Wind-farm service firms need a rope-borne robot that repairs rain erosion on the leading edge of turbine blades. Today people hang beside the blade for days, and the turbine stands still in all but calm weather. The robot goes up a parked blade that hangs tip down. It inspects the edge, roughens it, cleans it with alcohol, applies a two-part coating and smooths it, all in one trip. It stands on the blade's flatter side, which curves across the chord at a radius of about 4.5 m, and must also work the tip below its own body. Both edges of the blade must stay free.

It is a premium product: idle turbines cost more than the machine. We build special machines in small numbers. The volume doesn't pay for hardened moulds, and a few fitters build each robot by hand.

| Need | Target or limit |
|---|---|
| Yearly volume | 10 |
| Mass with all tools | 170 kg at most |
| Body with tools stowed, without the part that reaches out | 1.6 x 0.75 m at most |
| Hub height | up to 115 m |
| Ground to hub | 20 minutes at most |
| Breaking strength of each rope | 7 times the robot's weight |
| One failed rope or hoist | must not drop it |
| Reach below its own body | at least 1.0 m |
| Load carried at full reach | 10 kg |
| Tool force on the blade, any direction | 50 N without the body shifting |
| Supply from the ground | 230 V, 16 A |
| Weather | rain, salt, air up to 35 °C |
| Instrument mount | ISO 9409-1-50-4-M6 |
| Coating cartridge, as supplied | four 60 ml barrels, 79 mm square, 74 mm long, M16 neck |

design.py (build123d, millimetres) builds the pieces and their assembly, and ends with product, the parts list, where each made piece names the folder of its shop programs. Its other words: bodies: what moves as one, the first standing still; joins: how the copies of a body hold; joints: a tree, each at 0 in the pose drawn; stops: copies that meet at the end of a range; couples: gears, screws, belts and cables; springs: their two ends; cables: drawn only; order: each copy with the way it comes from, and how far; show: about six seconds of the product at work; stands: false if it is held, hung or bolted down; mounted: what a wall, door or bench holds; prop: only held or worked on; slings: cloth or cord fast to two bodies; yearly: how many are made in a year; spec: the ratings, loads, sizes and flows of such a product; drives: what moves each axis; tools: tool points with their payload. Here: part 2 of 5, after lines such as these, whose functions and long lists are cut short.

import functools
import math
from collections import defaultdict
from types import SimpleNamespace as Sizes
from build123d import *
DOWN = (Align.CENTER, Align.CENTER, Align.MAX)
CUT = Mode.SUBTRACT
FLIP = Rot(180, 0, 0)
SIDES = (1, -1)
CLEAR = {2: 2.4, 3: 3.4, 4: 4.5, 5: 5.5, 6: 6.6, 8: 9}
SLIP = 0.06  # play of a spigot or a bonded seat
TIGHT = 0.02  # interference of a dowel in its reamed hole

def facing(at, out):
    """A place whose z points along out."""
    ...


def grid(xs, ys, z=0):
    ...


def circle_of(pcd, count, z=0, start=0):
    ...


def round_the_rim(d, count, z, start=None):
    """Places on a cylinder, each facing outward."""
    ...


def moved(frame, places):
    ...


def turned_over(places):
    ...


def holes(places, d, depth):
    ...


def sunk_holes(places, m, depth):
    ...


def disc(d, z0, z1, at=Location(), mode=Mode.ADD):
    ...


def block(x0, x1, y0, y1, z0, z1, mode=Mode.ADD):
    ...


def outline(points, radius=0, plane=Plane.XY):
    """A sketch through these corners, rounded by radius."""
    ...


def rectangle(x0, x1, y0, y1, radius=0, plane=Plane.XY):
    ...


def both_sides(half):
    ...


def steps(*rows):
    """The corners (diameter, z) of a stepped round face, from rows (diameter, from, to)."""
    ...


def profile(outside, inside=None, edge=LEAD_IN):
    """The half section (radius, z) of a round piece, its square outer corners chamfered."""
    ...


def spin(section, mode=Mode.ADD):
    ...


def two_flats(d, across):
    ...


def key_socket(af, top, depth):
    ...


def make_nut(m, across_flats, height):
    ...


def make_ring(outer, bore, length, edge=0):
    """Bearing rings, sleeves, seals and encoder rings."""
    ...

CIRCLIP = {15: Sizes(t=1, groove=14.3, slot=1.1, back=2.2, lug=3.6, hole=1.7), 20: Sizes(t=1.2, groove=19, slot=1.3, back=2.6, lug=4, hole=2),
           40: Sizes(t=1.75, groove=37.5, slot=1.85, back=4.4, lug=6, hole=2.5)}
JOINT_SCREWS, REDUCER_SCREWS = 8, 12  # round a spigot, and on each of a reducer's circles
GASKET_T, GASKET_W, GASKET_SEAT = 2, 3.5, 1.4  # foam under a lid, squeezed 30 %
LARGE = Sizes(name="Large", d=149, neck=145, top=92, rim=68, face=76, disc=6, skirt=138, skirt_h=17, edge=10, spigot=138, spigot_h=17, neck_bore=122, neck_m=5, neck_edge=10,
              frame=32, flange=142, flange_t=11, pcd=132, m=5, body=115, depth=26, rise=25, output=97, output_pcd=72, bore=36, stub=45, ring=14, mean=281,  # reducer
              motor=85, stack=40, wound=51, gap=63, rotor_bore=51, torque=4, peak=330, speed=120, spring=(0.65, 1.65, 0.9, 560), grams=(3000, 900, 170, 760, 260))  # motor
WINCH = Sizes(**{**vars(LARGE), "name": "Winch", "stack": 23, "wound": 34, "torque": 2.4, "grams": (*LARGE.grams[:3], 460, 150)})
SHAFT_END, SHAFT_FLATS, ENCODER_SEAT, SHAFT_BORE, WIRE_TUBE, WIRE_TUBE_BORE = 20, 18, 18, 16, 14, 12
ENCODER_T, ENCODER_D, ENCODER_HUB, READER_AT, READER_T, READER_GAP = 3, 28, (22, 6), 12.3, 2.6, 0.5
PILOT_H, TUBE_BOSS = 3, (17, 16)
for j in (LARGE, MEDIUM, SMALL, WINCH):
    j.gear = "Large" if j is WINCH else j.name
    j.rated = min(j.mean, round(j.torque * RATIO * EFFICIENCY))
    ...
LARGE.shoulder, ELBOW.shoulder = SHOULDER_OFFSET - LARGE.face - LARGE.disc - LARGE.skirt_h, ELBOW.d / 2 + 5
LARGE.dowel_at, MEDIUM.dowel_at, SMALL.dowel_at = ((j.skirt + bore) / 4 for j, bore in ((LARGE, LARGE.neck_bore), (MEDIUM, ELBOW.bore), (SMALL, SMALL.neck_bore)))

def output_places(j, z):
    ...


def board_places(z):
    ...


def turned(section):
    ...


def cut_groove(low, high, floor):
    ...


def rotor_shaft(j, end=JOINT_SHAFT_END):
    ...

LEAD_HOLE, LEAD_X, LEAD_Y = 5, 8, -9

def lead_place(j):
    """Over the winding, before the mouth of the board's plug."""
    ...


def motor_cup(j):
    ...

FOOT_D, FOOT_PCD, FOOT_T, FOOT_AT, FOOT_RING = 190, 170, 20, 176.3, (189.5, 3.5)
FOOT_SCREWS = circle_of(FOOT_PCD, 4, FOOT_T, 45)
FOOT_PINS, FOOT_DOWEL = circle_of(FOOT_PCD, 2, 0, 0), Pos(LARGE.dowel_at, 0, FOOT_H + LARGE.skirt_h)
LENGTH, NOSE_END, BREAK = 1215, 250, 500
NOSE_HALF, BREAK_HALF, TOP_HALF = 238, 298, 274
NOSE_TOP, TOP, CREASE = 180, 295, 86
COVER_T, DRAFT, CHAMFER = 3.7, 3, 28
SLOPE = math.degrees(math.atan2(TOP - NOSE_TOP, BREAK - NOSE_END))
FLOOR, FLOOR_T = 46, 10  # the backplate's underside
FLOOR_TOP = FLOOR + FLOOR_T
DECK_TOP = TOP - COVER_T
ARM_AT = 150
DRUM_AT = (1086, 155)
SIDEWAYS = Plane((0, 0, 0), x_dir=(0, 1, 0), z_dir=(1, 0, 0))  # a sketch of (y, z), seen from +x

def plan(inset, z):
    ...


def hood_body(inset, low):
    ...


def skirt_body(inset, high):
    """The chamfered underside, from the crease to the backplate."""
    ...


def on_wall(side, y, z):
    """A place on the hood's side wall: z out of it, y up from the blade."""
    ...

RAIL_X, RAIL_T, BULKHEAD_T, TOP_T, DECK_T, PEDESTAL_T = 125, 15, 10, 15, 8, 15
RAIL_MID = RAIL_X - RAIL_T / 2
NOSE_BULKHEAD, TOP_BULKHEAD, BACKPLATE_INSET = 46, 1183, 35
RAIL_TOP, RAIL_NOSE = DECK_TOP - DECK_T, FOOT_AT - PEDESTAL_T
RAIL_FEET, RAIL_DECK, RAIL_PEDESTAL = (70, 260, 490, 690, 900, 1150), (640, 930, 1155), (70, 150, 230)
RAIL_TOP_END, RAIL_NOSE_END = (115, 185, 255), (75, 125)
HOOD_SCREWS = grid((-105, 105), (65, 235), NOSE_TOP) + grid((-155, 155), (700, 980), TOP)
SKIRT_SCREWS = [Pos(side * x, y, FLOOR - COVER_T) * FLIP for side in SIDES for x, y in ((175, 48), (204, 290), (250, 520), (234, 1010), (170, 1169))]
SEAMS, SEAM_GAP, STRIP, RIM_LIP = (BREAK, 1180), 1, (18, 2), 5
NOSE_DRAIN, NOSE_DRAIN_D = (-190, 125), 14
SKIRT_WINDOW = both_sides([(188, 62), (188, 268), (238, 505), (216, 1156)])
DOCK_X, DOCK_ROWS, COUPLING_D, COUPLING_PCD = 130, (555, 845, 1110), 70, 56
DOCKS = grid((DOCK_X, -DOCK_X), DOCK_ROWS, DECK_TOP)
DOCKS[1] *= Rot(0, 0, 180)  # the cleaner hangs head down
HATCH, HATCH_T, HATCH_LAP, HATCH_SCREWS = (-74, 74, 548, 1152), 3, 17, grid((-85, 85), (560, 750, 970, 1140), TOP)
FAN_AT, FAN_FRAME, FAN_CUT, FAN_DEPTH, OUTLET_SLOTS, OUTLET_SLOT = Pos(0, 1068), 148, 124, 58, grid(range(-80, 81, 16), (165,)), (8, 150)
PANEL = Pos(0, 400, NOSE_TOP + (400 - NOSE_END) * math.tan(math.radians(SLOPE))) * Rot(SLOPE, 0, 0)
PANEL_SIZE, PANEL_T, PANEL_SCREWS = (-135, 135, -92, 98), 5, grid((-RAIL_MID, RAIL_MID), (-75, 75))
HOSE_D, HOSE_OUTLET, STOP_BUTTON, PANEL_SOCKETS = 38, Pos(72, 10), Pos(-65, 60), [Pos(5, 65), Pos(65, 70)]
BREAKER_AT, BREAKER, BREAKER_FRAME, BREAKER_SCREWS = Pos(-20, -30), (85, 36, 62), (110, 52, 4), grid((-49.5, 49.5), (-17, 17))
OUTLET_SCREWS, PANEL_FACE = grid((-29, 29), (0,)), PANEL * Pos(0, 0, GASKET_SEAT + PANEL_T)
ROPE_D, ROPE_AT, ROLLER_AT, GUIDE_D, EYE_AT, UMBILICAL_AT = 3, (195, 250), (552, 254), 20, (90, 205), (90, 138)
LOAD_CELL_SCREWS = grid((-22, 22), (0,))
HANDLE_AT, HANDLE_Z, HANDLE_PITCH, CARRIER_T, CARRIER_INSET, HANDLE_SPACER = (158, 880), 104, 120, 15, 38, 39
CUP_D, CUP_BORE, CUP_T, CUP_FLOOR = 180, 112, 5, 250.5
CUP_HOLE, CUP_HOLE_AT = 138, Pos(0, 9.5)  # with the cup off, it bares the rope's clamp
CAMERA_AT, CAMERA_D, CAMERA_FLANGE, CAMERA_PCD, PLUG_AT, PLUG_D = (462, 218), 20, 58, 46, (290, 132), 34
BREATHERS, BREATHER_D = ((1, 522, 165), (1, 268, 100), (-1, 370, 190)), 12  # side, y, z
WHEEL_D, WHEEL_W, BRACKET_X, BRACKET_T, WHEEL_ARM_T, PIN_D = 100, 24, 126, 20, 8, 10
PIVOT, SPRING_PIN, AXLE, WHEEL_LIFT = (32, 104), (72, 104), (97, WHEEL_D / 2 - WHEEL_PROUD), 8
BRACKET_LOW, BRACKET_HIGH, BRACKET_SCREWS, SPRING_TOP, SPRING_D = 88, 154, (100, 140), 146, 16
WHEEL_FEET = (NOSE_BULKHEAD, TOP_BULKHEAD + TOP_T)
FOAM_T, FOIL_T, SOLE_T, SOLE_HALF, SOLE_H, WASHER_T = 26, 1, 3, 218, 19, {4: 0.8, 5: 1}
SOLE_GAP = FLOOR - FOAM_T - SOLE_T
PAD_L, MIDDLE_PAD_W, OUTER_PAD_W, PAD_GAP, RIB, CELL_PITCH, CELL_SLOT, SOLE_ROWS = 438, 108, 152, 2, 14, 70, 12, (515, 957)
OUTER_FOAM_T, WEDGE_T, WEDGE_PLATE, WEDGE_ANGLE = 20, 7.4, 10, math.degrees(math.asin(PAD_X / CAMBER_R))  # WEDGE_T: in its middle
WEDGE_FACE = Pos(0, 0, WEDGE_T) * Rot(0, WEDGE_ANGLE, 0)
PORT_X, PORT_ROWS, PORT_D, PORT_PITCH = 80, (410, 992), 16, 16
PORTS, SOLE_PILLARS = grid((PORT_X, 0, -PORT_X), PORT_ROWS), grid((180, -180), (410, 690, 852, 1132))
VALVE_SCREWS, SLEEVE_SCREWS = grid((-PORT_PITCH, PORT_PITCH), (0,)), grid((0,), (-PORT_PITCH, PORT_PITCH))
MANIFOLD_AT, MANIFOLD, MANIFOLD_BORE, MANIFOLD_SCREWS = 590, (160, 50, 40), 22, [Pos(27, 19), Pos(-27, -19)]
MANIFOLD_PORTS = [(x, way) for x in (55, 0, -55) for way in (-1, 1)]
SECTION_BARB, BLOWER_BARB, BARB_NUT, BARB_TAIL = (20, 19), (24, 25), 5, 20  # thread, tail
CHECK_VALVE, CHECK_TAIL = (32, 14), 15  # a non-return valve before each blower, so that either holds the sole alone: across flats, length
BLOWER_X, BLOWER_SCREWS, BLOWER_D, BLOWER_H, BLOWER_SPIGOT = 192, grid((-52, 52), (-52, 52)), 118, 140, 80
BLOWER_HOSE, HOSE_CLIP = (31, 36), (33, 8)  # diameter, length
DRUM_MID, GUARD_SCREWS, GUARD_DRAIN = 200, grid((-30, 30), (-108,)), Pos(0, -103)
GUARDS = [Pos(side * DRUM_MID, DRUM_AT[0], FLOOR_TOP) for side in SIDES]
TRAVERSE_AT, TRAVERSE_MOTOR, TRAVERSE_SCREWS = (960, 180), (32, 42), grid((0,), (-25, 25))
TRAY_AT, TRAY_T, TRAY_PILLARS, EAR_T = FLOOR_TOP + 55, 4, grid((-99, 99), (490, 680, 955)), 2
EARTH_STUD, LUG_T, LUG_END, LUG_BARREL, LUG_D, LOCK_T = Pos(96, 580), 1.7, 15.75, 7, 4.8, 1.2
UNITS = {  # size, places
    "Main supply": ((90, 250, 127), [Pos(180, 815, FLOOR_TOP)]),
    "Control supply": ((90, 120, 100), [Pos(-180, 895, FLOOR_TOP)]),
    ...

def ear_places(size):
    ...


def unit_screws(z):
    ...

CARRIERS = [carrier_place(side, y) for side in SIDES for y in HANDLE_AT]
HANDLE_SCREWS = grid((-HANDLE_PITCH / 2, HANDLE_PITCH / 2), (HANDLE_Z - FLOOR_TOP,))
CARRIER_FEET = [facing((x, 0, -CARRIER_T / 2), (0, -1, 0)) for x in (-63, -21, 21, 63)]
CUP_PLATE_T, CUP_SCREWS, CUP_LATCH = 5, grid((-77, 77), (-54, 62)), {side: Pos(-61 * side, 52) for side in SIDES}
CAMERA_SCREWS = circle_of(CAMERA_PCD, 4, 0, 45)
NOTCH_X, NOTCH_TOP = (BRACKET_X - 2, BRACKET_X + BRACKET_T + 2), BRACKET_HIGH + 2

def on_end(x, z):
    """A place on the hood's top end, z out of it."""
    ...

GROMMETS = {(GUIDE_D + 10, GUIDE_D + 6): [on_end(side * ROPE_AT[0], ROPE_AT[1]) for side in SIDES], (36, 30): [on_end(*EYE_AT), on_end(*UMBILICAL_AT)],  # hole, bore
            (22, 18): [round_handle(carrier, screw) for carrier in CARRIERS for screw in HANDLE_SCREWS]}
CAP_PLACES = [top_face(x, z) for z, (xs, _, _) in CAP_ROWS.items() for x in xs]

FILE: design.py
# The O-rings round the arm's foot and the docks are wetted with soapy water and pushed in from outside, past a lead-in (ISO 3601-2), down to pedestal and deck
RING_LEAD = Sizes(depth=1.6, angle=20, blend=1)
FOOT_BORE, DOCK_BORE, DOCK_BORES = FOOT_D + 6, COUPLING_D + 4, moved(Pos(0, 0, COVER_T), DOCKS)


def ring_bore(d):
    """The room of an O-ring's bore in the roof, whose outside is z = 0."""
    r, low, high = d / 2, -COVER_T - 1, 2
    mouth = r + (RING_LEAD.depth + high) * math.tan(math.radians(RING_LEAD.angle))
    with BuildPart() as bore:
        with BuildSketch(Plane.XZ) as section:
            Polygon((0, low), (r, low), (r, -RING_LEAD.depth), (mouth, high), (0, high), align=None)
            fillet(section.vertices().group_by(Axis.Y)[1], RING_LEAD.blend)
        revolve(axis=Axis.Z)
    return bore.part


def hood_holes(y0, y1):
    """Each plain round hole between these two seams: a place just outside it, and its diameter."""
    return [(place * Pos(0, 0, 6), d) for place, d in [
        *[(place, 6.6) for place in HOOD_SCREWS + HATCH_SCREWS + moved(PANEL, PANEL_SCREWS)],
        *[(PANEL * place, 36) for place in (HOSE_OUTLET, STOP_BUTTON, *PANEL_SOCKETS)], (PANEL * BREAKER_AT, 95),
        (facing((NOSE_DRAIN[0], 0, NOSE_DRAIN[1]), (0, -1, 0)), NOSE_DRAIN_D),
        *[(place, hole) for (hole, _), places in GROMMETS.items() for place in places], *[(on_end(p.position.X, p.position.Z), 6.6) for p in CAP_PLACES],
        *[(facing((on_wall(side, *DRUM_AT) * CUP_HOLE_AT).position, (side, 0, 0)), CUP_HOLE) for side in SIDES],
        *[(on_wall(side, *DRUM_AT) * place, CLEAR[4]) for side in SIDES for place in CUP_SCREWS],
        *[(on_wall(side, *DRUM_AT) * CUP_LATCH[side], CLEAR[5]) for side in SIDES], *[(on_wall(*at), BREATHER_D + 0.5) for at in BREATHERS],
        *[(on_wall(side, *CAMERA_AT), CAMERA_D + 3.5) for side in SIDES], *[(on_wall(side, *CAMERA_AT) * place, CLEAR[3]) for side in SIDES for place in CAMERA_SCREWS],
        (on_wall(-1, *PLUG_AT), PLUG_D)] if y0 < place.position.Y < y1]


HOOD_HOLE_DEPTH = 17
NOSE_HOOD, HOOD, TOP_CAP = (-10, SEAMS[0] - SEAM_GAP / 2), (SEAMS[0] + SEAM_GAP / 2, SEAMS[1] - SEAM_GAP / 2), (SEAMS[1] + SEAM_GAP / 2, LENGTH + 10)


def keep_between(y0, y1, z0=0, z1=TOP + 10):
    block(-BREAK_HALF - 10, BREAK_HALF + 10, y0, y1, z0, z1, Mode.INTERSECT)


def hood_length(y0, y1):
    with BuildPart() as hood:
        add(hood_body(0, CREASE))
        add(hood_body(COVER_T, CREASE - 1), mode=CUT)
        keep_between(y0, y1)
        add([place * Solid.make_cylinder(d / 2, HOOD_HOLE_DEPTH, Plane.XY.offset(-HOOD_HOLE_DEPTH)) for place, d in hood_holes(y0, y1)], mode=CUT)
    return hood.part


def make_nose_hood():
    with BuildPart() as hood:
        add(hood_length(*NOSE_HOOD))
        add(Pos(0, ARM_AT, NOSE_TOP) * ring_bore(FOOT_BORE), mode=CUT)
    return hood.part


def make_hood():
    with BuildPart() as hood:
        add(hood_length(*HOOD))
        extrude(rectangle(*HATCH, 16, Plane.XY.offset(DECK_TOP - 1)), COVER_T + 2, mode=CUT)
        add([place * ring_bore(DOCK_BORE) for place in DOCK_BORES], mode=CUT)
    return hood.part


def bracket_notch(side, plane=Plane.XY):
    return rectangle(side * NOTCH_X[0], side * NOTCH_X[1], CREASE - 12, NOTCH_TOP, 4, plane)


def make_top_cap():
    with BuildPart() as cap:
        add(hood_length(*TOP_CAP))
        for side in SIDES:
            extrude(bracket_notch(side, Plane.XZ.offset(-LENGTH)), 20, both=True, mode=CUT)
    return cap.part


def seam_seal(y):
    """T-section strip: its stem fills the seam, its head lies under both edges."""
    with BuildPart() as seal:
        add(hood_body(0.3, CREASE))
        keep_between(y - SEAM_GAP / 2 - 0.25, y + SEAM_GAP / 2 + 0.25)
        with BuildPart(mode=Mode.PRIVATE) as head:
            add(hood_body(COVER_T, CREASE - 1))
            keep_between(y - STRIP[0] / 2, y + STRIP[0] / 2, CREASE + RIM_LIP + 0.2)
        add(head.part)
        add(hood_body(COVER_T + STRIP[1], CREASE - 1), mode=CUT)
        keep_between(0, LENGTH, CREASE + RIM_LIP + 0.2)
    return seal.part


def make_rim_seal():
    """Lies on the skirt's rim under the hood's edge, with a lip behind it."""
    with BuildPart() as seal:
        add(hood_body(COVER_T, CREASE - 1))
        keep_between(-10, LENGTH + 10, CREASE - SEAM_GAP, CREASE + RIM_LIP)
        with BuildPart(mode=Mode.PRIVATE) as foot:
            add(hood_body(0.6, CREASE - 1))
            keep_between(-10, LENGTH + 10, CREASE - SEAM_GAP, CREASE + 0.2)
        add(foot.part)
        add(hood_body(COVER_T + STRIP[1], CREASE - 2), mode=CUT)
        for side in SIDES:
            block(side * (NOTCH_X[0] - BRACKET_SEAL[0]), side * (NOTCH_X[1] + BRACKET_SEAL[0]), LENGTH - 20, LENGTH + 5, CREASE + 0.2, NOTCH_TOP, CUT)
    return seal.part


BRACKET_SEAL = (5, 17)  # lap, free thickness


def make_bracket_seal():
    """Foam round an upper wheel's bracket, between the bulkhead and the leaning cap, which squeezes it by a third."""
    lap, t = BRACKET_SEAL
    with BuildPart() as seal:
        extrude(rectangle(-BRACKET_T / 2 - 2 - lap, BRACKET_T / 2 + 2 + lap, CREASE + 0.3, NOTCH_TOP + lap, 1), t)
        extrude(rectangle(-BRACKET_T / 2, BRACKET_T / 2, CREASE - 5, BRACKET_HIGH), t, mode=CUT)
        split(bisect_by=Plane((0, CREASE, WHEEL_FEET[1] + t - LENGTH + 0.6), z_dir=(0, -math.tan(math.radians(DRAFT)), 1)))
    return seal.part


def make_grommet(hole, bore):
    """Its outer lip stands on z = 0."""
    return turned(profile(steps((hole + 2, -COVER_T - 1.5, -COVER_T), (hole, -COVER_T, 0), (hole + 4, 0, 1.5)), steps((bore - 0.4, -COVER_T - 1.5, 1.5)), 0))


def hatch_outline():
    x0, x1, y0, y1 = HATCH
    return rectangle(x0 - HATCH_LAP, x1 + HATCH_LAP, y0 - HATCH_LAP, y1 + HATCH_LAP, 12)


def make_hatch():
    with BuildPart() as hatch:
        extrude(hatch_outline(), HATCH_T)
        extrude(FAN_AT * rectangle(-FAN_CUT / 2, FAN_CUT / 2, -FAN_CUT / 2, FAN_CUT / 2, 2), HATCH_T, mode=CUT)
        holes(moved(Pos(0, 0, HATCH_T - TOP), HATCH_SCREWS), CLEAR[5], HATCH_T)
        holes(moved(FAN_AT * Pos(0, 0, HATCH_T), FAN_SCREWS), 4, HATCH_T)
    return hatch.part


def make_hatch_gasket():
    with BuildPart() as gasket:
        extrude(hatch_outline(), GASKET_T)
        extrude(rectangle(*HATCH, 16), GASKET_T, mode=CUT)
        holes(moved(Pos(0, 0, GASKET_T - TOP), HATCH_SCREWS), CLEAR[5], GASKET_T)
    return gasket.part


FAN_SCREWS, FAN_T = grid((-67.5, 67.5), (-45, 45)), 5


def make_filter_fan():
    """Its grille stands on z = 0; the louvres shed rain toward the nose."""
    half, inner = FAN_FRAME / 2, FAN_CUT / 2 - 0.2
    with BuildPart() as fan:
        extrude(rectangle(-half, half, -half, half, 6), FAN_T)
        extrude(rectangle(-inner, inner, -inner, inner, 4), -FAN_DEPTH)
        disc(2 * inner - 8, -FAN_DEPTH, -2, mode=CUT)
        disc(48, -FAN_DEPTH, -2)
        with Locations((0, 0, 1.5)), GridLocations(0, 11, 1, 9):
            Box(2 * inner - 16, 5, 14, rotation=(40, 0, 0), mode=CUT)
        holes(moved(Pos(0, 0, FAN_T), FAN_SCREWS), CLEAR[4], FAN_T)
    return fan.part


def make_skirt():
    with BuildPart() as skirt:
        add(skirt_body(0, CREASE - SEAM_GAP))
        add(skirt_body(COVER_T, CREASE + 1), mode=CUT)
        extrude(outline(SKIRT_WINDOW, 20), FLOOR + 1, mode=CUT)
        holes(SKIRT_SCREWS, 6.6, COVER_T + 1)
    return skirt.part


def make_near_cup():
    """Grey dish round the winch's hub; its rim folds over the crease."""
    wall, fold = on_wall(1, *DRUM_AT), math.radians(DRAFT) + math.atan2(CHAMFER, CREASE - FLOOR + COVER_T)
    crease = (CREASE - DRUM_AT[1]) / math.cos(math.radians(DRAFT))
    axis = wall.inverse() * facing((0, *DRUM_AT), (1, 0, 0))
    drop = (CUP_D / 2 + crease) * math.tan(fold)
    with BuildPart() as cup:
        extrude(outline([(CUP_D, 0), (crease - 0.6, 0), (-CUP_D / 2, 0.6 - drop), (-CUP_D / 2, CUP_T - drop), (crease - 1, CUP_T), (CUP_D, CUP_T)], plane=Plane.YZ),
                CUP_D, both=True)
        disc(CUP_D, -CUP_D, CUP_D, mode=Mode.INTERSECT)
        disc(CUP_BORE + 5, CUP_FLOOR, wall.position.X + CUP_T, axis)
        split(bisect_by=Plane.XY.offset(CUP_T), keep=Keep.BOTTOM)
        disc(CUP_BORE, CUP_FLOOR + 2.5, BREAK_HALF, axis, CUT)
        disc(HUB_BOSS + 4, CUP_FLOOR - 1, BREAK_HALF, axis, CUT)
        with Locations((0, 0, CUP_T + 0.5)):
            Cone(CUP_BORE / 2 - 3, CUP_D / 2 - 15, CUP_T, align=DOWN, mode=CUT)
        holes([Pos(0, 0, CUP_T) * CUP_LATCH[1]], CLEAR[5], CUP_T)
    return cup.part


def make_far_cup():
    with BuildPart() as cup:
        add(mirror(make_near_cup(), Plane.YZ, mode=Mode.PRIVATE))
    return cup.part


def make_cup_plate():
    """Nut plate behind the cup."""
    top = Pos(0, 0, CUP_PLATE_T)
    with BuildPart() as plate:
        extrude(rectangle(-84, 84, -62, 88, 8), CUP_PLATE_T)
        holes([top * CUP_HOLE_AT], CUP_HOLE, CUP_PLATE_T)
        block(-35, 35, -70, 0, 0, CUP_PLATE_T, CUT)
        holes(moved(top, CUP_SCREWS), 4, CUP_PLATE_T)
        holes(moved(top, CUP_LATCH.values()), 5, CUP_PLATE_T)
    return plate.part


def camera_flange_profile():
    return profile([(CAMERA_FLANGE, 0), (CAMERA_FLANGE, 4), (34, 4), (30, 12)], steps((CAMERA_D + 0.1, 0, 12)))


def make_camera_flange():
    with BuildPart() as flange:
        spin(camera_flange_profile())
        holes(moved(Pos(0, 0, 4), CAMERA_SCREWS), CLEAR[3], 4)
    return flange.part


def make_service_panel():
    with BuildPart() as panel:
        extrude(rectangle(*PANEL_SIZE, 10), PANEL_T)
        top = Pos(0, 0, PANEL_T)
        holes(moved(top, PANEL_SCREWS), CLEAR[5], PANEL_T)
        holes(moved(top, [STOP_BUTTON, *PANEL_SOCKETS]), 20.5, PANEL_T)
        holes([top * HOSE_OUTLET], 28, PANEL_T)
        holes(moved(top * HOSE_OUTLET, OUTLET_SCREWS) + moved(top * BREAKER_AT, BREAKER_SCREWS), 4, PANEL_T)
        extrude(BREAKER_AT * around(BREAKER, 0.5, 2), PANEL_T, mode=CUT)
    return panel.part


def around(size, margin, radius):
    return rectangle(-size[0] / 2 - margin, size[0] / 2 + margin, -size[1] / 2 - margin, size[1] / 2 + margin, radius)


def make_breaker():
    """Its frame stands on z = 0, with the tinted flap on it."""
    t = BREAKER_FRAME[2]
    with BuildPart() as breaker:
        extrude(around(BREAKER_FRAME, 0, 4), t)
        extrude(around(BREAKER, 0, 3), -BREAKER[2])
        extrude(around(BREAKER, 1.5, 4), t + 4)
        chamfer(breaker.faces().sort_by(Axis.Z)[-1].edges(), 1.5)
        block(-9, 9, -BREAKER_FRAME[1] / 2, 2 - BREAKER[1] / 2, t + 1, t + 3)  # the flap's grip
        holes(moved(Pos(0, 0, t), BREAKER_SCREWS), CLEAR[4], t)
    return breaker.part


def make_panel_gasket():
    x0, x1, y0, y1 = PANEL_SIZE
    with BuildPart() as gasket:
        extrude(rectangle(*PANEL_SIZE, 10), GASKET_T)
        extrude(rectangle(x0 + 26, x1 - 26, y0 + 8, y1 - 8, 10), GASKET_T, mode=CUT)
        holes(moved(Pos(0, 0, GASKET_T), PANEL_SCREWS), CLEAR[5], GASKET_T)
    return gasket.part


def make_backplate():
    top, wheel = Pos(0, 0, FLOOR_T), NOSE_BULKHEAD + AXLE[0]
    with BuildPart() as plate:
        with BuildSketch() as shape:
            add(plan(BACKPLATE_INSET, 0))
            fillet(shape.vertices(), 16)
        extrude(amount=FLOOR_T)
        for side in SIDES:
            extrude(rectangle(side * (BRACKET_X + BRACKET_T - 2), side * 185, wheel - 56, wheel + 68, 6), FLOOR_T, mode=CUT)
        holes(grid((BLOWER_X, -BLOWER_X), (MANIFOLD_AT,), FLOOR_T), 40, FLOOR_T)  # the blowers' exhausts
        for slot in OUTLET_SLOTS:
            extrude(slot * rectangle(-OUTLET_SLOT[0] / 2, OUTLET_SLOT[0] / 2, -OUTLET_SLOT[1] / 2, OUTLET_SLOT[1] / 2, 3.5), FLOOR_T, mode=CUT)
        holes([Pos(0, 0, -FLOOR) * guard * GUARD_DRAIN for guard in GUARDS], 9, FLOOR_T)
        holes([Pos(0, 0, -FLOOR) * guard * screw for guard in GUARDS for screw in GUARD_SCREWS], 4, FLOOR_T)
        holes(moved(top, PORTS), PORT_D + 1, FLOOR_T)
        holes([top * port * screw for port in PORTS for screw in VALVE_SCREWS], CLEAR[4], FLOOR_T)
        holes([Pos(p.position.X, p.position.Y, FLOOR_T) for p in SKIRT_SCREWS + SOLE_PILLARS + TRAY_PILLARS + moved(Pos(0, MANIFOLD_AT), MANIFOLD_SCREWS)], 5, FLOOR_T)
        holes(moved(Pos(0, 0, -FLOOR), unit_screws(FLOOR_TOP)) + [Pos(side * BLOWER_X, MANIFOLD_AT, FLOOR_T) * p for side in SIDES for p in BLOWER_SCREWS], 4, FLOOR_T)
        sunk_holes(turned_over(grid((RAIL_MID, -RAIL_MID), RAIL_FEET)), 6, FLOOR_T)
        sunk_holes([Pos(0, 0, -FLOOR) * carrier * foot * Pos(0, 0, FLOOR_T) for carrier in CARRIERS for foot in CARRIER_FEET], 5, FLOOR_T)
    return plate.part


def under_slope(y):
    return NOSE_TOP + (y - NOSE_END) * math.tan(math.radians(SLOPE)) - COVER_T / math.cos(math.radians(SLOPE))


def make_rail():
    """Runs the cabinet's length and carries pedestal, deck and winch: x is the cabinet's y, y its z."""
    mid, knee = RAIL_T / 2, NOSE_END + 12
    ridge = knee + (RAIL_TOP - under_slope(knee)) / math.tan(math.radians(SLOPE))
    with BuildPart() as rail:
        extrude(outline([(NOSE_BULKHEAD, FLOOR_TOP), (TOP_BULKHEAD - 12, FLOOR_TOP), (TOP_BULKHEAD, FLOOR_TOP + 16), (TOP_BULKHEAD, RAIL_TOP), (ridge, RAIL_TOP),
                         (knee, under_slope(knee)), (knee, RAIL_NOSE), (NOSE_BULKHEAD, RAIL_NOSE)]), RAIL_T)
        for window in ([(95, 78), (240, 78), (240, 135), (95, 135)], [(290, 76), (555, 76), (555, 262), (495, 262), (290, 168)],
                       [(625, 76), (790, 76), (790, 262), (625, 262)], [(815, 76), (925, 76), (925, 262), (815, 262)]):
            extrude(outline(window, 16), RAIL_T, mode=CUT)
        extrude(rectangle(MANIFOLD_AT - 21, MANIFOLD_AT + 21, FLOOR_TOP - 20, FLOOR_TOP + 44, 16), RAIL_T, mode=CUT)
        holes([Pos(*DRUM_AT, RAIL_T)], LARGE.body, RAIL_T)
        holes([Pos(*TRAVERSE_AT, RAIL_T)], TRAVERSE_MOTOR[0] + 1, RAIL_T)
        holes(moved(Pos(*TRAVERSE_AT, RAIL_T), TRAVERSE_SCREWS), 5, RAIL_T)
        holes(moved(Pos(*DRUM_AT), circle_of(LARGE.pcd, REDUCER_SCREWS, RAIL_T, 180 / REDUCER_SCREWS)), LARGE.m, RAIL_T)
        holes([facing((x, FLOOR_TOP, mid), (0, -1, 0)) for x in RAIL_FEET] + [facing((x, RAIL_NOSE, mid), (0, 1, 0)) for x in RAIL_PEDESTAL], 6, 19)
        holes([facing((TOP_BULKHEAD, y, mid), (1, 0, 0)) for y in RAIL_TOP_END] + [facing((NOSE_BULKHEAD, y, mid), (-1, 0, 0)) for y in RAIL_NOSE_END], 6, 19)
        holes([facing((x, RAIL_TOP, mid), (0, 1, 0)) for x in RAIL_DECK], 5, 15)
        holes([Pos(0, 0, mid - RAIL_MID) * SIDEWAYS.location.inverse() * PANEL * p * Pos(0, 0, -COVER_T) for p in PANEL_SCREWS[2:]], 5, 14)
    return rail.part


BRACKET_MID = BRACKET_X + BRACKET_T / 2


def make_nose_bulkhead():
    with BuildPart() as bulkhead:
        extrude(rectangle(-152, 152, FLOOR_TOP, RAIL_NOSE - 1, 6), BULKHEAD_T)
        extrude(rectangle(-90, 90, 75, 138, 16), BULKHEAD_T, mode=CUT)
        holes(grid((RAIL_MID, -RAIL_MID), RAIL_NOSE_END, BULKHEAD_T) + grid((BRACKET_MID, -BRACKET_MID), BRACKET_SCREWS, BULKHEAD_T), CLEAR[6], BULKHEAD_T)
    return bulkhead.part


def make_top_bulkhead():
    t = TOP_T
    with BuildPart() as bulkhead:
        extrude(outline(both_sides([(155, 84), (155, 160), (215, 190), (229, 225), (229, 272)]), 8), t)
        extrude(rectangle(-95, 55, 124, 248, 20), t, mode=CUT)
        holes([Pos(p.position.X, p.position.Z, t) for p in CAP_PLACES], 5, t)
        sunk_holes(turned_over(grid((RAIL_MID, -RAIL_MID), RAIL_TOP_END)), 6, t)
        holes(grid((BRACKET_MID, -BRACKET_MID), BRACKET_SCREWS, t), CLEAR[6], t)
        for side in SIDES:
            holes([Pos(side * ROPE_AT[0], ROPE_AT[1], t)], GUIDE_D, t)
            sunk_holes(turned_over(moved(Pos(side * ROPE_AT[0], ROPE_AT[1]), LOAD_CELL_SCREWS)), 4, t)
        holes([Pos(*EYE_AT, t)], 12, t)
        holes([Pos(*UMBILICAL_AT, t)], 20, t)
    return bulkhead.part


def coupling_places(z=0):
    return circle_of(COUPLING_PCD, 4, z, 22.5)


def make_deck():
    low = Pos(0, 0, DECK_T - DECK_TOP)
    with BuildPart() as deck:
        ear, ear_end = HANGER_X[0] + 12, ROLLER_AT[0] + 42
        extrude(outline(both_sides([(ear, BREAK + 14), (ear, ear_end), (172, ear_end + 50), (172, SEAMS[1] - 11)]), 10), DECK_T)
        for y0, y1 in ((545, 735), (765, 955), (985, 1150)):
            extrude(rectangle(-78, 78, y0, y1, 20), DECK_T, mode=CUT)
        holes([low * dock * p for dock in DOCKS for p in coupling_places()] + moved(low * Pos(0, 0, -COVER_T), HOOD_SCREWS[4:] + HATCH_SCREWS), 5, DECK_T)
        sunk_holes(moved(Pos(0, 0, DECK_T), HANGER_SCREWS), 6, DECK_T)
        holes(moved(low, DOCKS), 17, DECK_T)
        sunk_holes(grid((RAIL_MID, -RAIL_MID), RAIL_DECK, DECK_T), 5, DECK_T)
    return deck.part


def make_pedestal():
    t, arm = PEDESTAL_T, Pos(0, ARM_AT)
    with BuildPart() as pedestal:
        extrude(rectangle(-136, 136, NOSE_BULKHEAD, NOSE_END + 4, 10), t)
        holes([arm * Pos(0, 0, t)], 110, t)
        holes(moved(arm * Pos(0, 0, t - FOOT_T), FOOT_SCREWS), 8, t)
        holes(moved(arm * Pos(0, 0, t), FOOT_PINS), 8 - TIGHT, t)
        holes(moved(Pos(0, 0, t - NOSE_TOP), HOOD_SCREWS[:4]), 5, t)
        sunk_holes(grid((RAIL_MID, -RAIL_MID), RAIL_PEDESTAL, t), 6, t)
    return pedestal.part


def make_tray():
    with BuildPart() as tray:
        extrude(rectangle(-107, 107, 478, 966, 8), TRAY_T)
        holes(moved(Pos(0, 0, TRAY_T), TRAY_PILLARS), CLEAR[5], TRAY_T)
        holes([EARTH_STUD * Pos(0, 0, TRAY_T)], 5, TRAY_T)
        holes(moved(Pos(0, 0, -TRAY_AT), unit_screws(TRAY_AT + TRAY_T)), 4, TRAY_T)
    return tray.part


def make_handle_carrier():
    with BuildPart() as carrier:
        extrude(outline(both_sides([(75, 0), (75, 68), (45, 68), (30, 34)])[::-1], 4), CARRIER_T)
        holes(moved(Pos(0, 0, CARRIER_T), HANDLE_SCREWS), 8, CARRIER_T)
        holes(moved(Pos(0, 0, CARRIER_T), CARRIER_FEET), 5, 15)
    return carrier.part


# ---------------------------------------------------------------- vacuum sole
SOLE_ENDS = (SOLE_ROWS[0] - PAD_L / 2 - PAD_GAP, SOLE_ROWS[-1] + PAD_L / 2 + PAD_GAP)


def make_sole_tray():
    """Its folded edges guard the foam's sides."""
    low = SOLE_T - SOLE_H
    with BuildPart() as tray:
        with BuildSketch(Plane.XZ.offset(-SOLE_ENDS[1])) as section:
            Polygon(*both_sides([(SOLE_HALF, low), (SOLE_HALF, SOLE_T)]), align=None)
            fillet(section.vertices().group_by(Axis.Y)[-1], 2 * SOLE_T)
            with BuildSketch(mode=CUT) as inside:
                Polygon(*both_sides([(SOLE_HALF - SOLE_T, 2 * low), (SOLE_HALF - SOLE_T, 0)]), align=None)
                fillet(inside.vertices().group_by(Axis.Y)[-1], SOLE_T)
        extrude(amount=SOLE_ENDS[1] - SOLE_ENDS[0])
        for places, d in ((PORTS, PORT_D + 1), ([port * screw for port in PORTS for screw in SLEEVE_SCREWS], CLEAR[4]), (SOLE_PILLARS, CLEAR[5])):
            holes(moved(Pos(0, 0, SOLE_T), places), d, SOLE_T)
    return tray.part


def sole_layer(width, columns, thickness):
    """Columns of six cells, joined by slots; the stubs between the cells brace the long ribs."""
    pitch = (width - RIB) / columns
    with BuildPart() as layer:
        with BuildSketch() as shape:
            Rectangle(width, PAD_L)
            with GridLocations(pitch, CELL_PITCH, columns, 6):
                Rectangle(pitch - RIB, CELL_PITCH - RIB, mode=CUT)
            with GridLocations(pitch, 0, columns, 1):
                Rectangle(CELL_SLOT, 5 * CELL_PITCH, mode=CUT)
            with Locations((0, CELL_PITCH / 2)):
                Rectangle(width - pitch - RIB + CELL_SLOT, 2 * CELL_SLOT, mode=CUT)
            fillet(shape.vertices(), 4)
        extrude(amount=thickness)
    return layer.part


def make_middle_pad():
    return sole_layer(MIDDLE_PAD_W, 1, FOAM_T - FOIL_T)


def make_outer_pad():
    return sole_layer(OUTER_PAD_W, 2, OUTER_FOAM_T)


def make_pad_wedge():
    """Its flat face, on z = 0, is glued to the tray."""
    with BuildPart() as wedge:
        add(sole_layer(OUTER_PAD_W, 2, WEDGE_PLATE))
        split(bisect_by=Plane(WEDGE_FACE), keep=Keep.BOTTOM)
    return wedge.part

def make_middle_foil():
    return sole_layer(MIDDLE_PAD_W, 1, FOIL_T)


def make_outer_foil():
    return sole_layer(OUTER_PAD_W, 2, FOIL_T)


O_RING = (18, 2)
O_RING_SEAT = (O_RING[0] + 2 * O_RING[1] + 1, 0.8 * O_RING[1])


def port_sleeve_profile():
    seat, deep = O_RING_SEAT
    return profile(steps((44, 0, SOLE_GAP)), steps((seat, 0, deep), (PORT_D, deep, SOLE_GAP - deep), (seat, SOLE_GAP - deep, SOLE_GAP)), 0.3)


def make_port_sleeve():
    with BuildPart() as sleeve:
        spin(port_sleeve_profile())
        holes(moved(Pos(0, 0, SOLE_GAP), VALVE_SCREWS) + turned_over(SLEEVE_SCREWS), 4, 11)
    return sleeve.part


def manifold_ports():
    """The bar lies along its own z; its x is the cabinet's y."""
    return [facing((way * MANIFOLD[1] / 2, 0, x), (way, 0, 0)) for x, way in MANIFOLD_PORTS], [facing((0, 0, side * MANIFOLD[0] / 2), (0, 0, side)) for side in SIDES]


BARB_DEPTH = 14


def make_manifold():
    sections, ends = manifold_ports()
    with BuildPart() as manifold:
        Box(MANIFOLD[1], MANIFOLD[2], MANIFOLD[0])
        holes(ends[:1], MANIFOLD_BORE, MANIFOLD[0])
        holes(ends, BLOWER_BARB[0], BARB_DEPTH)
        holes(sections, SECTION_BARB[0], MANIFOLD[1] / 2)
        holes([facing((p.position.Y, MANIFOLD[2] / 2, p.position.X), (0, 1, 0)) for p in MANIFOLD_SCREWS], CLEAR[5], MANIFOLD[2])
    return manifold.part


def make_hose_barb(m, tail):
    end = BARB_NUT + BARB_TAIL
    with BuildPart() as barb:
        spin(profile(steps((m, -10, 0), (tail, 0, end)), steps((m - 4, -10, end))))
        add(make_nut(m - 2, m + 4, BARB_NUT))
    return barb.part


def make_non_return_valve():
    """It opens toward its tail."""
    (m, tail), (across_flats, length) = BLOWER_BARB, CHECK_VALVE
    with BuildPart() as valve:
        spin(profile(steps((m, -10, 0), (tail, 0, length + CHECK_TAIL)), steps((m - 4, -10, length + CHECK_TAIL))))
        add(make_nut(m - 2, across_flats, length))
        disc(across_flats - 4, 2, length - 2, mode=CUT)
    return valve.part


VALVE_TAIL, VALVE_H = 26 + BARB_TAIL, 46


def make_section_valve():
    spigot = facing((0, 0, MANIFOLD[2] / 2), (0, -1, 0))
    with BuildPart() as valve:
        block(-21, 21, -14, 14, 0, 4)
        block(-12, 12, -26, 26, 0, 33)
        block(-12, 12, -2, 26, 33, VALVE_H)
        disc(SECTION_BARB[1], 26, VALVE_TAIL, spigot)
        disc(PORT_D, -6, VALVE_TAIL, spigot, CUT)
        disc(PORT_D + 1, 0, 29, mode=CUT)
        disc(O_RING_SEAT[0], 0, O_RING_SEAT[1], mode=CUT)
        holes(moved(Pos(0, 0, 4), VALVE_SCREWS), CLEAR[4], 4)
    return valve.part


def make_blower():
    spigot = facing((0, 0, MANIFOLD[2] / 2), (-1, 0, 0))
    with BuildPart() as blower:
        extrude(rectangle(-62, 62, -62, 62, 8), 4)
        spin(profile([(BLOWER_D, 0), (BLOWER_D, 62), (84, 74), (84, BLOWER_H - 8), (70, BLOWER_H)], edge=0))
        disc(BLOWER_BARB[1], 40, BLOWER_SPIGOT, spigot)
        disc(BLOWER_BARB[1] - 4, -10, BLOWER_SPIGOT, spigot, CUT)
        disc(36, 0, 32, mode=CUT)
        holes(moved(Pos(0, 0, 4), BLOWER_SCREWS), CLEAR[4], 4)
    return blower.part


def make_hose_clip():
    d, width = HOSE_CLIP
    with BuildPart() as clip:
        add(make_ring(d, BLOWER_HOSE[0] - 0.6, width))
        for side in SIDES:
            block(side * 3, side * 4.3, d / 2 - 1, d / 2 + 5, 0, width)
    return clip.part


def make_earth_lug():
    """The wire leaves along x."""
    palm, barrel, middle = 8.5, LUG_END - LUG_BARREL, (0, LUG_D / 2)
    with BuildPart() as lug:
        with BuildSketch():
            Circle(palm / 2)
            with Locations((palm / 4, 0)):
                Rectangle(palm / 2 + 0.2, palm)
            Circle(5.3 / 2, mode=CUT)
        extrude(amount=LUG_T)
        with BuildSketch(Plane.YZ.offset(palm / 2)), Locations((0, LUG_T / 2)):
            RectangleRounded(palm, LUG_T, 0.2 * LUG_T)
        with BuildSketch(Plane.YZ.offset(barrel)), Locations(middle):
            RectangleRounded(LUG_D, LUG_D, LUG_D / 2 - 0.02)
        loft()
        disc(LUG_D, barrel, LUG_END, facing((0, *middle), (1, 0, 0)))
        disc(3.1, barrel, LUG_END, facing((0, *middle), (1, 0, 0)), CUT)
        disc(1.6, LUG_D / 2, LUG_D, Pos(barrel + 1.3, 0), CUT)  # to see that the wire is home
    return lug.part


def make_lock_washer():
    with BuildPart() as washer:
        add(make_ring(9.2, 5.1, LOCK_T))
        block(0, 5, -0.15, 0.15, 0, LOCK_T, CUT)
    return washer.part


TERMINAL_H = 8


def make_unit(name):
    """A boxed unit with two ears, louvres and a terminal strip on top."""
    size = x, y, z = UNITS[name][0]
    with BuildPart() as unit:
        extrude(rectangle(-x / 2, x / 2, -y / 2, y / 2, 3), z - TERMINAL_H)
        block(-x / 2, x / 2, -y / 2 - 12, y / 2 + 12, 0, EAR_T)
        holes(ear_places(size), CLEAR[4], EAR_T)
        block(3 - x / 2, x / 2 - 3, 3 - y / 2, 27 - y / 2, 0, z)
        with Locations((0, 15, z - TERMINAL_H)), GridLocations(0, (y - 45) / 6, 1, 6 if y > 60 else 1):
            Box(x - 12, 2.5, 4, mode=CUT)
    return unit.part


# ---------------------------------------------------------------- winches but for the hub
DRUM_D, DRUM_CORE, DRUM_BORE, DRUM_FLANGE, DRUM_W, HUB_BOSS, HUB_PCD = 190, 100, 82, 12, 74, 76, 50
DRUM_INSIDE, ROOT_R = 66, 5  # wall and roots bear a full drum, wound with the whole robot on one rope
DRUM_START = DRUM_MID - DRUM_W // 2 - DRUM_FLANGE - RAIL_X - LARGE.rise  # from the reducer's output face
DRUM_END = DRUM_START + 2 * DRUM_FLANGE + DRUM_W
DRUM_GROOVE = (DRUM_START + DRUM_FLANGE, DRUM_END - DRUM_FLANGE, DRUM_CORE)  # from, to, diameter
HUB_FLANGE, HUB_L, HUB_END = 10, DRUM_END - 7, DRUM_END + 5
ROPE_PACK = 155  # with 40 m paid out; all 130 m fill it to 174, and five turns always stay on
# The rope's end passes the outer flange to a clamp, which is reached from outside
ROPE_HOLE, ROPE_CLAMP, ROPE_CLAMP_SCREWS = Pos(61.5, 0, DRUM_END), Pos(71, 0, DRUM_END), grid((0,), (-7.5, 7.5))
BRAKE_D, BRAKE_H, BRAKE_DISC_AT, WINCH_SHAFT_END = 82, 26, 3, 30


def drum_profile():
    heads = HUB_FLANGE + LARGE.m + 0.5
    return profile(steps((DRUM_D, DRUM_START, DRUM_END), (HUB_BOSS, DRUM_END, HUB_END)),
                   steps((DRUM_BORE, DRUM_START, heads), (DRUM_INSIDE, heads + 6, HUB_L), (22, HUB_L, HUB_END)), 0)


def make_drum():
    with BuildPart() as drum:
        spin(drum_profile())
        revolve(rectangle(DRUM_CORE / 2, DRUM_D, *DRUM_GROOVE[:2], ROOT_R, Plane.XZ), Axis.Z, mode=CUT)
        holes(circle_of(HUB_PCD, 8, HUB_END), CLEAR[6], HUB_END - HUB_L)
        sunk_holes([ROPE_HOLE], 4, DRUM_FLANGE)
        holes(moved(ROPE_CLAMP, ROPE_CLAMP_SCREWS), 4, DRUM_FLANGE)
    return drum.part


def make_rope():
    with BuildPart() as pack:
        revolve(rectangle(DRUM_CORE / 2, ROPE_PACK / 2, 0, DRUM_W, ROOT_R, Plane.XZ), Axis.Z)
    return pack.part


# The level wind's fork moves one rope's width for each turn of the drum and turns back at the flanges, so that the rope runs on square
TRAVERSE_STROKE, TRAVERSE_BODY, TRAVERSE_EAR, TRAVERSE_SCREW, CARRIAGE_L = DRUM_W - ROPE_D, 28, 6, 8, 36
FORK_T, FORK_PIN, FORK_GAP, FORK_SCREWS = 10, (8, 55), ROPE_D + 0.6, [Pos(side * 12, side * 9) for side in SIDES]
FORK_PINS = [Pos(side * (FORK_GAP + FORK_PIN[0]) / 2, 0) for side in SIDES]
TRAVERSE_MID = DRUM_MID - RAIL_X
CARRIAGE_TOP = Plane((0, TRAVERSE_BODY / 2, 0), x_dir=(0, 0, 1), z_dir=(0, 1, 0)).location


def make_traverse():
    """Lead-screw slide along z, with its motor behind the flange; y points to the carriage's top."""
    half, (d, length) = TRAVERSE_BODY / 2, TRAVERSE_MOTOR
    near, far = (TRAVERSE_MID - side * (TRAVERSE_STROKE + CARRIAGE_L) / 2 for side in SIDES)
    with BuildPart() as slide:
        extrude(rectangle(-18, 18, -31, 31, 6), TRAVERSE_EAR)
        disc(d, -length, 0)
        extrude(rectangle(-half, half, -half, half, 2), far + 6)
        block(-half, half, 6 - half, half, near, far, CUT)
        block(-6, 6, -half, 9 - half, near, far)  # the guide rail
        disc(TRAVERSE_SCREW, near, far)
        holes(moved(Pos(0, 0, TRAVERSE_EAR), TRAVERSE_SCREWS), CLEAR[5], TRAVERSE_EAR)
    return slide.part


def make_traverse_carriage():
    half = TRAVERSE_BODY / 2
    with BuildPart() as carriage:
        block(-half, half, 6.5 - half, half, -CARRIAGE_L / 2, CARRIAGE_L / 2)
        block(-6.03, 6.03, -half, 9.03 - half, -CARRIAGE_L, CARRIAGE_L, CUT)
        disc(TRAVERSE_SCREW + 0.06, -CARRIAGE_L, CARRIAGE_L, mode=CUT)
        holes(moved(CARRIAGE_TOP, FORK_SCREWS), 4, 8)
    return carriage.part


def make_rope_fork():
    """Carries two hardened pins, between which the rope runs."""
    top = Pos(0, 0, FORK_T)
    with BuildPart() as fork:
        extrude(rectangle(-CARRIAGE_L / 2, CARRIAGE_L / 2, -TRAVERSE_BODY / 2, TRAVERSE_BODY / 2, 3), FORK_T)
        holes(moved(top, FORK_PINS), FORK_PIN[0] - TIGHT, FORK_T)
        holes(moved(top, FORK_SCREWS), CLEAR[4], FORK_T)
    return fork.part


def make_rope_clamp():
    with BuildPart() as clamp:
        extrude(rectangle(-6, 6, -12, 12, 2), 5)
        disc(ROPE_D, -6, 6, facing((0, 0, 0.7), (1, 0, 0)), CUT)
        holes(moved(Pos(0, 0, 5), ROPE_CLAMP_SCREWS), CLEAR[4], 5)
    return clamp.part


def make_drum_guard():
    """Keeps the rope between the flanges, catches what drips from it and leads it out through the backplate. It stands on z = 0, with the drum's axis along x."""
    level, gap, wall = DRUM_AT[1] - FLOOR_TOP, 1.5, 2.5
    axis, inner, half = facing((0, 0, level), (1, 0, 0)), DRUM_D + 2 * gap, DRUM_W / 2 + DRUM_FLANGE + gap
    drain = GUARD_DRAIN.position.Y
    with BuildPart() as guard:
        disc(inner + 2 * wall, -half - wall, half + wall, axis)
        block(-7, 7, drain - 6, -45, 0, level + 10)
        block(-38, 38, drain - 12, -20, 0, 4)
        disc(inner, -half, half, axis, CUT)
        disc(inner - 24, -half - wall, half + wall, axis, CUT)
        block(-60, 60, -130, -20, 0, level + 40, Mode.INTERSECT)
        disc(7, 0, level + 5, GUARD_DRAIN, CUT)
        block(-3, 3, drain, -inner / 2 + 2, level - 4, level + 4, CUT)
        holes(moved(Pos(0, 0, 4), GUARD_SCREWS), CLEAR[4], 4)
    return guard.part


def drum_hub_profile():
    """Solid: it shuts the drive's hollow shaft against the weather."""
    j = LARGE
    return profile(steps((j.pilot - SLIP, 0.5 - PILOT_H, 0), (DRUM_BORE - SLIP, 0, HUB_FLANGE), (62, HUB_FLANGE, HUB_L)))


def make_drum_hub():
    with BuildPart() as hub:
        spin(drum_hub_profile())
        holes(turned_over(output_places(LARGE, HUB_FLANGE)), CLEAR[5], HUB_FLANGE)
        holes(circle_of(HUB_PCD, 8, HUB_L), 6, 18)
    return hub.part


def make_winch_shaft():
    return rotor_shaft(WINCH, end=WINCH_SHAFT_END)


def make_winch_motor_cup():
    return motor_cup(WINCH)


def make_winch_brake_disc():
    with BuildPart() as rotor:
        disc(47, 0, 8)
        extrude(two_flats(SHAFT_END, SHAFT_FLATS + SLIP), 8, mode=CUT)
    return rotor.part


def make_winch_brake():
    low, high = BRAKE_DISC_AT - 0.3, BRAKE_DISC_AT + 8.3
    with BuildPart() as brake:
        spin(profile(steps((BRAKE_D, 0, BRAKE_H)), steps((SHAFT_END + 2, 0, low), (48, low, high), (SHAFT_END + 2, high, BRAKE_H))))
        holes(board_places(BRAKE_H), CLEAR[3], BRAKE_H)
        holes([Pos(0, 0, BRAKE_H - WINCH.cup_h) * lead_place(WINCH)], LEAD_HOLE + 1, BRAKE_H)
        block(-4, 4, ENCODER_D / 2 + 0.5, ENCODER_D / 2 + 9, BRAKE_H, WINCH_SHAFT_END)  # the encoder's reader
    return brake.part


GUIDE_L, GUIDE_THREAD, GUIDE_RELIEF = 44, TOP_T - 1, (GUIDE_D - 2.4, 3)


def rope_guide_profile():
    return profile(steps((GUIDE_D, -GUIDE_THREAD, 0), (GUIDE_D + 6, 0, GUIDE_L)), [(12, -GUIDE_THREAD), (9, -9), (9, GUIDE_L - 8), (16, GUIDE_L)])


def make_rope_guide():
    """It is screwed in with a hook spanner."""
    with BuildPart() as guide:
        spin(rope_guide_profile())
        spin(profile(steps((GUIDE_D + 1, -GUIDE_RELIEF[1], 0)), steps((GUIDE_RELIEF[0], -GUIDE_RELIEF[1], 0)), 0), CUT)
        holes(round_the_rim(GUIDE_D + 6, 1, GUIDE_L - 12, 0), 4.5, 4)
    return guide.part


def make_rope_wiper():
    """Rubber cap on the guide: it strips water and grit from the rope and keeps the rain out."""
    d = GUIDE_D + 6
    return turned(profile([(d + 4, -9), (d + 4, 3), (d, 5), (8, 6)], [(d - 0.4, -9), (d - 0.4, 0), (12, 0), (ROPE_D, 5), (ROPE_D, 6)], 0))


# The rope runs from its guide down the cabinet, round a wide roller and back up through the level wind's fork to the drum
ROLLER_D, ROLLER_RIM, ROLLER_LIP, ROLLER_L, SHIM_T = 44, 52, 3, 48, 1
# HK1212, 7.3 kN static; a rope that carries the whole robot asks 2.9
NEEDLE_BEARING_BORE = 12  # shaft diameter, inside the needles
NEEDLE_BEARING_OD = 18  # outside diameter, once pressed in
NEEDLE_BEARING_L = 12  # width
NEEDLE_BEARING_NEEDLE = 2  # needle diameter
NEEDLE_BEARING_N = 17  # needles
NEEDLE_BEARING_WALL = 1.0  # cup wall
KEEPER_D, KEEPER_AT = 8, ROLLER_RIM / 2 + 5  # a pin 1 from the lips keeps a slack rope on
HANGER_T, HANGER_LOW, HANGER_PITCH = 10, -16, 44
HANGER_X = [ROPE_AT[0] + side * (ROLLER_L / 2 + SHIM_T + HANGER_T / 2) for side in SIDES]
HANGER_SCREWS = grid([side * x for side in SIDES for x in HANGER_X], [ROLLER_AT[0] + side * HANGER_PITCH / 2 for side in SIDES])


def roller_profile(grooved=True):
    seat, deep, inner = NEEDLE_BEARING_OD - TIGHT, NEEDLE_BEARING_L, ROLLER_L - ROLLER_LIP
    rows = ((ROLLER_RIM, 0, ROLLER_LIP), (ROLLER_D, ROLLER_LIP, inner), (ROLLER_RIM, inner, ROLLER_L)) if grooved else ((ROLLER_RIM, 0, ROLLER_L),)
    return profile(steps(*rows), steps((seat, 0, deep), (NEEDLE_BEARING_OD - 3, deep, ROLLER_L - deep), (seat, ROLLER_L - deep, ROLLER_L)), 0)


def make_needle_bearing_cup():
    with BuildPart() as cup:
        Cylinder(NEEDLE_BEARING_OD / 2, NEEDLE_BEARING_L)
        fillet(cup.edges().filter_by(GeomType.CIRCLE), 0.8 * NEEDLE_BEARING_WALL)  # drawn and rolled over
        Cylinder(NEEDLE_BEARING_OD / 2 - NEEDLE_BEARING_WALL, NEEDLE_BEARING_L - 2 * NEEDLE_BEARING_WALL, mode=Mode.SUBTRACT)
        Cylinder(NEEDLE_BEARING_BORE / 2 + 0.2 * NEEDLE_BEARING_NEEDLE, NEEDLE_BEARING_L, mode=Mode.SUBTRACT)  # the lips keep the cage in
    return Pos(0, 0, NEEDLE_BEARING_L / 2) * cup.part


def make_needle_bearing_needles():
    middle, room = (NEEDLE_BEARING_BORE + NEEDLE_BEARING_NEEDLE) / 2, NEEDLE_BEARING_L - 2 * NEEDLE_BEARING_WALL
    with BuildPart() as needles:
        Cylinder(middle + 0.25 * NEEDLE_BEARING_NEEDLE, room - 0.2)  # the cage
        Cylinder(middle - 0.2 * NEEDLE_BEARING_NEEDLE, room, mode=Mode.SUBTRACT)
        with PolarLocations(middle, NEEDLE_BEARING_N):
            Cylinder(NEEDLE_BEARING_NEEDLE / 2 - 0.01, room - 0.4 * NEEDLE_BEARING_NEEDLE - 0.6)
    return Pos(0, 0, NEEDLE_BEARING_L / 2) * needles.part


def make_rope_roller():
    return turned(roller_profile())


def make_roller_hanger():
    """Hangs under the deck; the roller's pin is at the origin."""
    top, mid = RAIL_TOP - ROLLER_AT[1], HANGER_T / 2
    with BuildPart() as hanger:
        extrude(outline([(14, HANGER_LOW), (32, 8), (32, top), (-KEEPER_AT - 9, top), (-KEEPER_AT - 9, -9), (-14, HANGER_LOW)], 3), HANGER_T)
        holes([Pos(-KEEPER_AT, 0, HANGER_T)], KEEPER_D - TIGHT, HANGER_T)
        holes([Pos(0, 0, HANGER_T)], NEEDLE_BEARING_BORE + 0.02, HANGER_T)
        holes([facing((side * HANGER_PITCH / 2, top, mid), (0, 1, 0)) for side in SIDES], 6, 17)
        holes([facing((0, HANGER_LOW, mid), (0, -1, 0))], 5, -HANGER_LOW - 3)
    return hanger.part


def make_load_cell():
    """The rope bears on three small rollers inside it."""
    with BuildPart() as cell:
        block(-29, 29, -14, 14, -26, 0)
        holes([Pos()], 9, 26)
        holes(LOAD_CELL_SCREWS, 4, 10)
    return cell.part


EYE_H, EYE_D, LINK, LINK_WIRE = 98, 30, (107, 57), 10


def make_lifting_eye():
    with BuildPart() as eye:
        spin(profile([(12, -TOP_T), (12, 0), (30, 0), (30, EYE_H - 26), (16, EYE_H - 13)], edge=0))
        with Locations(Pos(0, 0, EYE_H) * Rot(90, 0, 0)):
            Torus(EYE_D / 2, 4.5)
    return eye.part


def make_oval_link():
    with BuildPart() as link:
        with BuildSketch(mode=Mode.PRIVATE) as middle:
            SlotOverall(LINK[0] - LINK_WIRE, LINK[1] - LINK_WIRE)
        path = middle.wire()
        with BuildSketch(Plane(path @ 0, z_dir=path % 0)):
            Circle(LINK_WIRE / 2)
        sweep(path=path)
        disc(LINK_WIRE + 4, -14, 14, facing((0, (LINK[1] - LINK_WIRE) / 2, 0), (1, 0, 0)))  # screw gate
    return link.part


UMBILICAL_H = 95


def make_umbilical_plug():
    return turned(profile([(20, -TOP_T), (20, 0), (30, 0), (30, 50), (24, 54), (24, UMBILICAL_H - 12), (17, UMBILICAL_H)], steps((13, -TOP_T, UMBILICAL_H)), 0))


# ---------------------------------------------------------------- wheels
def lifted(point):
    return (Pos(*PIVOT) * Rot(0, 0, WHEEL_LIFT) * Pos(point[0] - PIVOT[0], point[1] - PIVOT[1])).position


# The pivot's pin is fast in the arm and turns in two polymer bushes, which take the wheel's 16 N m of side moment at under 30 MPa
PIVOT_D, PIVOT_SPIGOT, PIVOT_COLLAR, PIVOT_PLAY, PIVOT_WASHER, ARM_GAP = 15, 12, 22, 0.1, (18, 6.4, 1.6), 0.5
BUSH = Sizes(d=17, length=7, flange=23, t=1, sunk=3.5)
PIVOT_CLIP_AT = BUSH.sunk - BUSH.t - PIVOT_PLAY  # from the bracket's inner face
PIVOT_GROOVE = (PIVOT_CLIP_AT - CIRCLIP[PIVOT_D].slot, PIVOT_CLIP_AT, CIRCLIP[PIVOT_D].groove)
PIVOT_END = BRACKET_T + ARM_GAP + WHEEL_ARM_T - 0.5


def pivot_pin_profile():
    collar, arm = BRACKET_T - PIVOT_CLIP_AT, BRACKET_T + ARM_GAP
    return profile(steps((PIVOT_D - 0.04, 0, collar), (PIVOT_COLLAR, collar, arm), (PIVOT_SPIGOT, arm, PIVOT_END)), edge=0.3)


def make_pivot_pin():
    with BuildPart() as pin:
        spin(pivot_pin_profile())
        cut_groove(*PIVOT_GROOVE)
        holes([Pos(0, 0, PIVOT_END)], 6, 19)
    return pin.part


def make_pivot_bush():
    """Its flange stands on z = 0."""
    return turned(profile(steps((BUSH.d, BUSH.t - BUSH.length, 0), (BUSH.flange, 0, BUSH.t)), steps((PIVOT_D + 0.02, BUSH.t - BUSH.length, BUSH.t)), 0))


def wheel_bracket_blank():
    """The arm's pin meets the round window at both ends of its travel, and the spring stands on it."""
    low, high, t = Vector(SPRING_PIN), lifted(SPRING_PIN), BRACKET_T
    with BuildPart() as bracket:
        extrude(outline([(0, BRACKET_LOW), (SPRING_PIN[0] + 18, BRACKET_LOW), (SPRING_PIN[0] + 18, BRACKET_HIGH), (0, BRACKET_HIGH)], 3), t)
        holes([Pos((low + high) / 2) * Pos(0, 0, t)], round(PIN_D + (high - low).length + 0.07, 1), t)
        holes([Pos(*PIVOT, t)], BUSH.d - TIGHT, t)
        holes([facing((SPRING_PIN[0], BRACKET_LOW, t / 2), (0, -1, 0))], SPRING_D + 0.5, SPRING_TOP - BRACKET_LOW)
        holes([facing((0, y, t / 2), (-1, 0, 0)) for y in BRACKET_SCREWS], 6, 19)
    return bracket.part


def make_wheel_bracket():
    with BuildPart() as bracket:
        add(wheel_bracket_blank())
        holes([Pos(*PIVOT, BRACKET_T), Pos(*PIVOT) * FLIP], BUSH.flange + 1, BUSH.sunk)
    return bracket.part


def make_wheel_arm():
    with BuildPart() as arm:
        with BuildSketch():
            add(outline([PIVOT, SPRING_PIN, AXLE]))
            offset(amount=12)
        extrude(amount=WHEEL_ARM_T)
        holes([Pos(*PIVOT, WHEEL_ARM_T)], PIVOT_SPIGOT - TIGHT, WHEEL_ARM_T)
        holes([Pos(*SPRING_PIN, WHEEL_ARM_T)], PIN_D - TIGHT, WHEEL_ARM_T)
        holes([Pos(*AXLE, WHEEL_ARM_T)], 8, WHEEL_ARM_T)
    return arm.part


def make_shoulder_screw(shoulder, thread):
    with BuildPart() as screw:
        spin(profile(steps((8, -thread, 0), (PIN_D - 0.05, 0, shoulder), (16, shoulder, shoulder + 3)), edge=0))
        key_socket(4, shoulder + 3, 2.5)
    return screw.part


RIM_D, WHEEL_RECESS, WHEEL_GUARD_T = 72, (63, 36, 8), 2  # the recess in each side: outside, inside, depth


def make_tyre():
    with BuildPart() as tyre:
        spin(profile(steps((WHEEL_D, 0, WHEEL_W)), steps((RIM_D, 0, WHEEL_W)), 0))
        fillet([e for e in tyre.edges().filter_by(GeomType.CIRCLE) if e.radius > RIM_D / 2 + 1], 9)
    return tyre.part


def make_wheel_hub():
    with BuildPart() as hub:
        spin(profile(steps((RIM_D, 0, WHEEL_W)), steps((PIN_D + 0.05, 0, WHEEL_W))))
        outside, inside, depth = WHEEL_RECESS
        for z in (0, WHEEL_W - depth):
            spin(profile(steps((outside, z, z + depth)), steps((inside, z, z + depth)), 0), CUT)
    return hub.part


# ---------------------------------------------------------------- fittings of the cover
HANDLE_H, HANDLE_FOOT = 46, 6


def make_handle():
    half = HANDLE_PITCH / 2
    with BuildPart() as handle:
        extrude(outline(both_sides([(half + 11, 0), (half + 7, HANDLE_H)]), 0, Plane.XZ), 12, both=True)
        fillet(handle.edges().filter_by(Axis.Y).group_by(Axis.Z)[-1], 12)
        extrude(rectangle(11 - half, half - 11, -20, HANDLE_H - 13, 9, Plane.XZ), 12, both=True, mode=CUT)
        for x in (-half, half):
            disc(CLEAR[8], 0, HANDLE_H, Pos(x, 0), CUT)
            disc(14, HANDLE_FOOT, HANDLE_H, Pos(x, 0), CUT)
    return handle.part


def make_side_camera():
    return turned(profile([(CAMERA_D, -22), (CAMERA_D, 12), (CAMERA_D + 4, 12), (CAMERA_D + 4, 15), (10, 18)], edge=0))


def make_vent_plug():
    return turned(profile([(PLUG_D - 2, -9), (PLUG_D + 1.4, -COVER_T - 0.1), (PLUG_D, -COVER_T - 0.1), (PLUG_D, 0), (PLUG_D + 12, 0), (PLUG_D + 12, 8),
                           (PLUG_D, 13)], edge=0))


def make_breather():
    return turned(profile([(BREATHER_D, -10), (BREATHER_D, 0), (18, 0), (18, 3), (13, 5.5)], edge=0))


def make_stop_button():
    return turned(profile([(20, -38), (20, 0), (30, 0), (30, 10), (22, 10), (22, 18), (40, 18), (40, 26), (30, 32)], edge=0))


def make_panel_socket():
    return turned(profile([(20, -18), (20, 0), (30, 0), (30, 6), (27, 6), (27, 26), (22, 30)], edge=0))


OUTLET_H, OUTLET_T = 26, 5.5
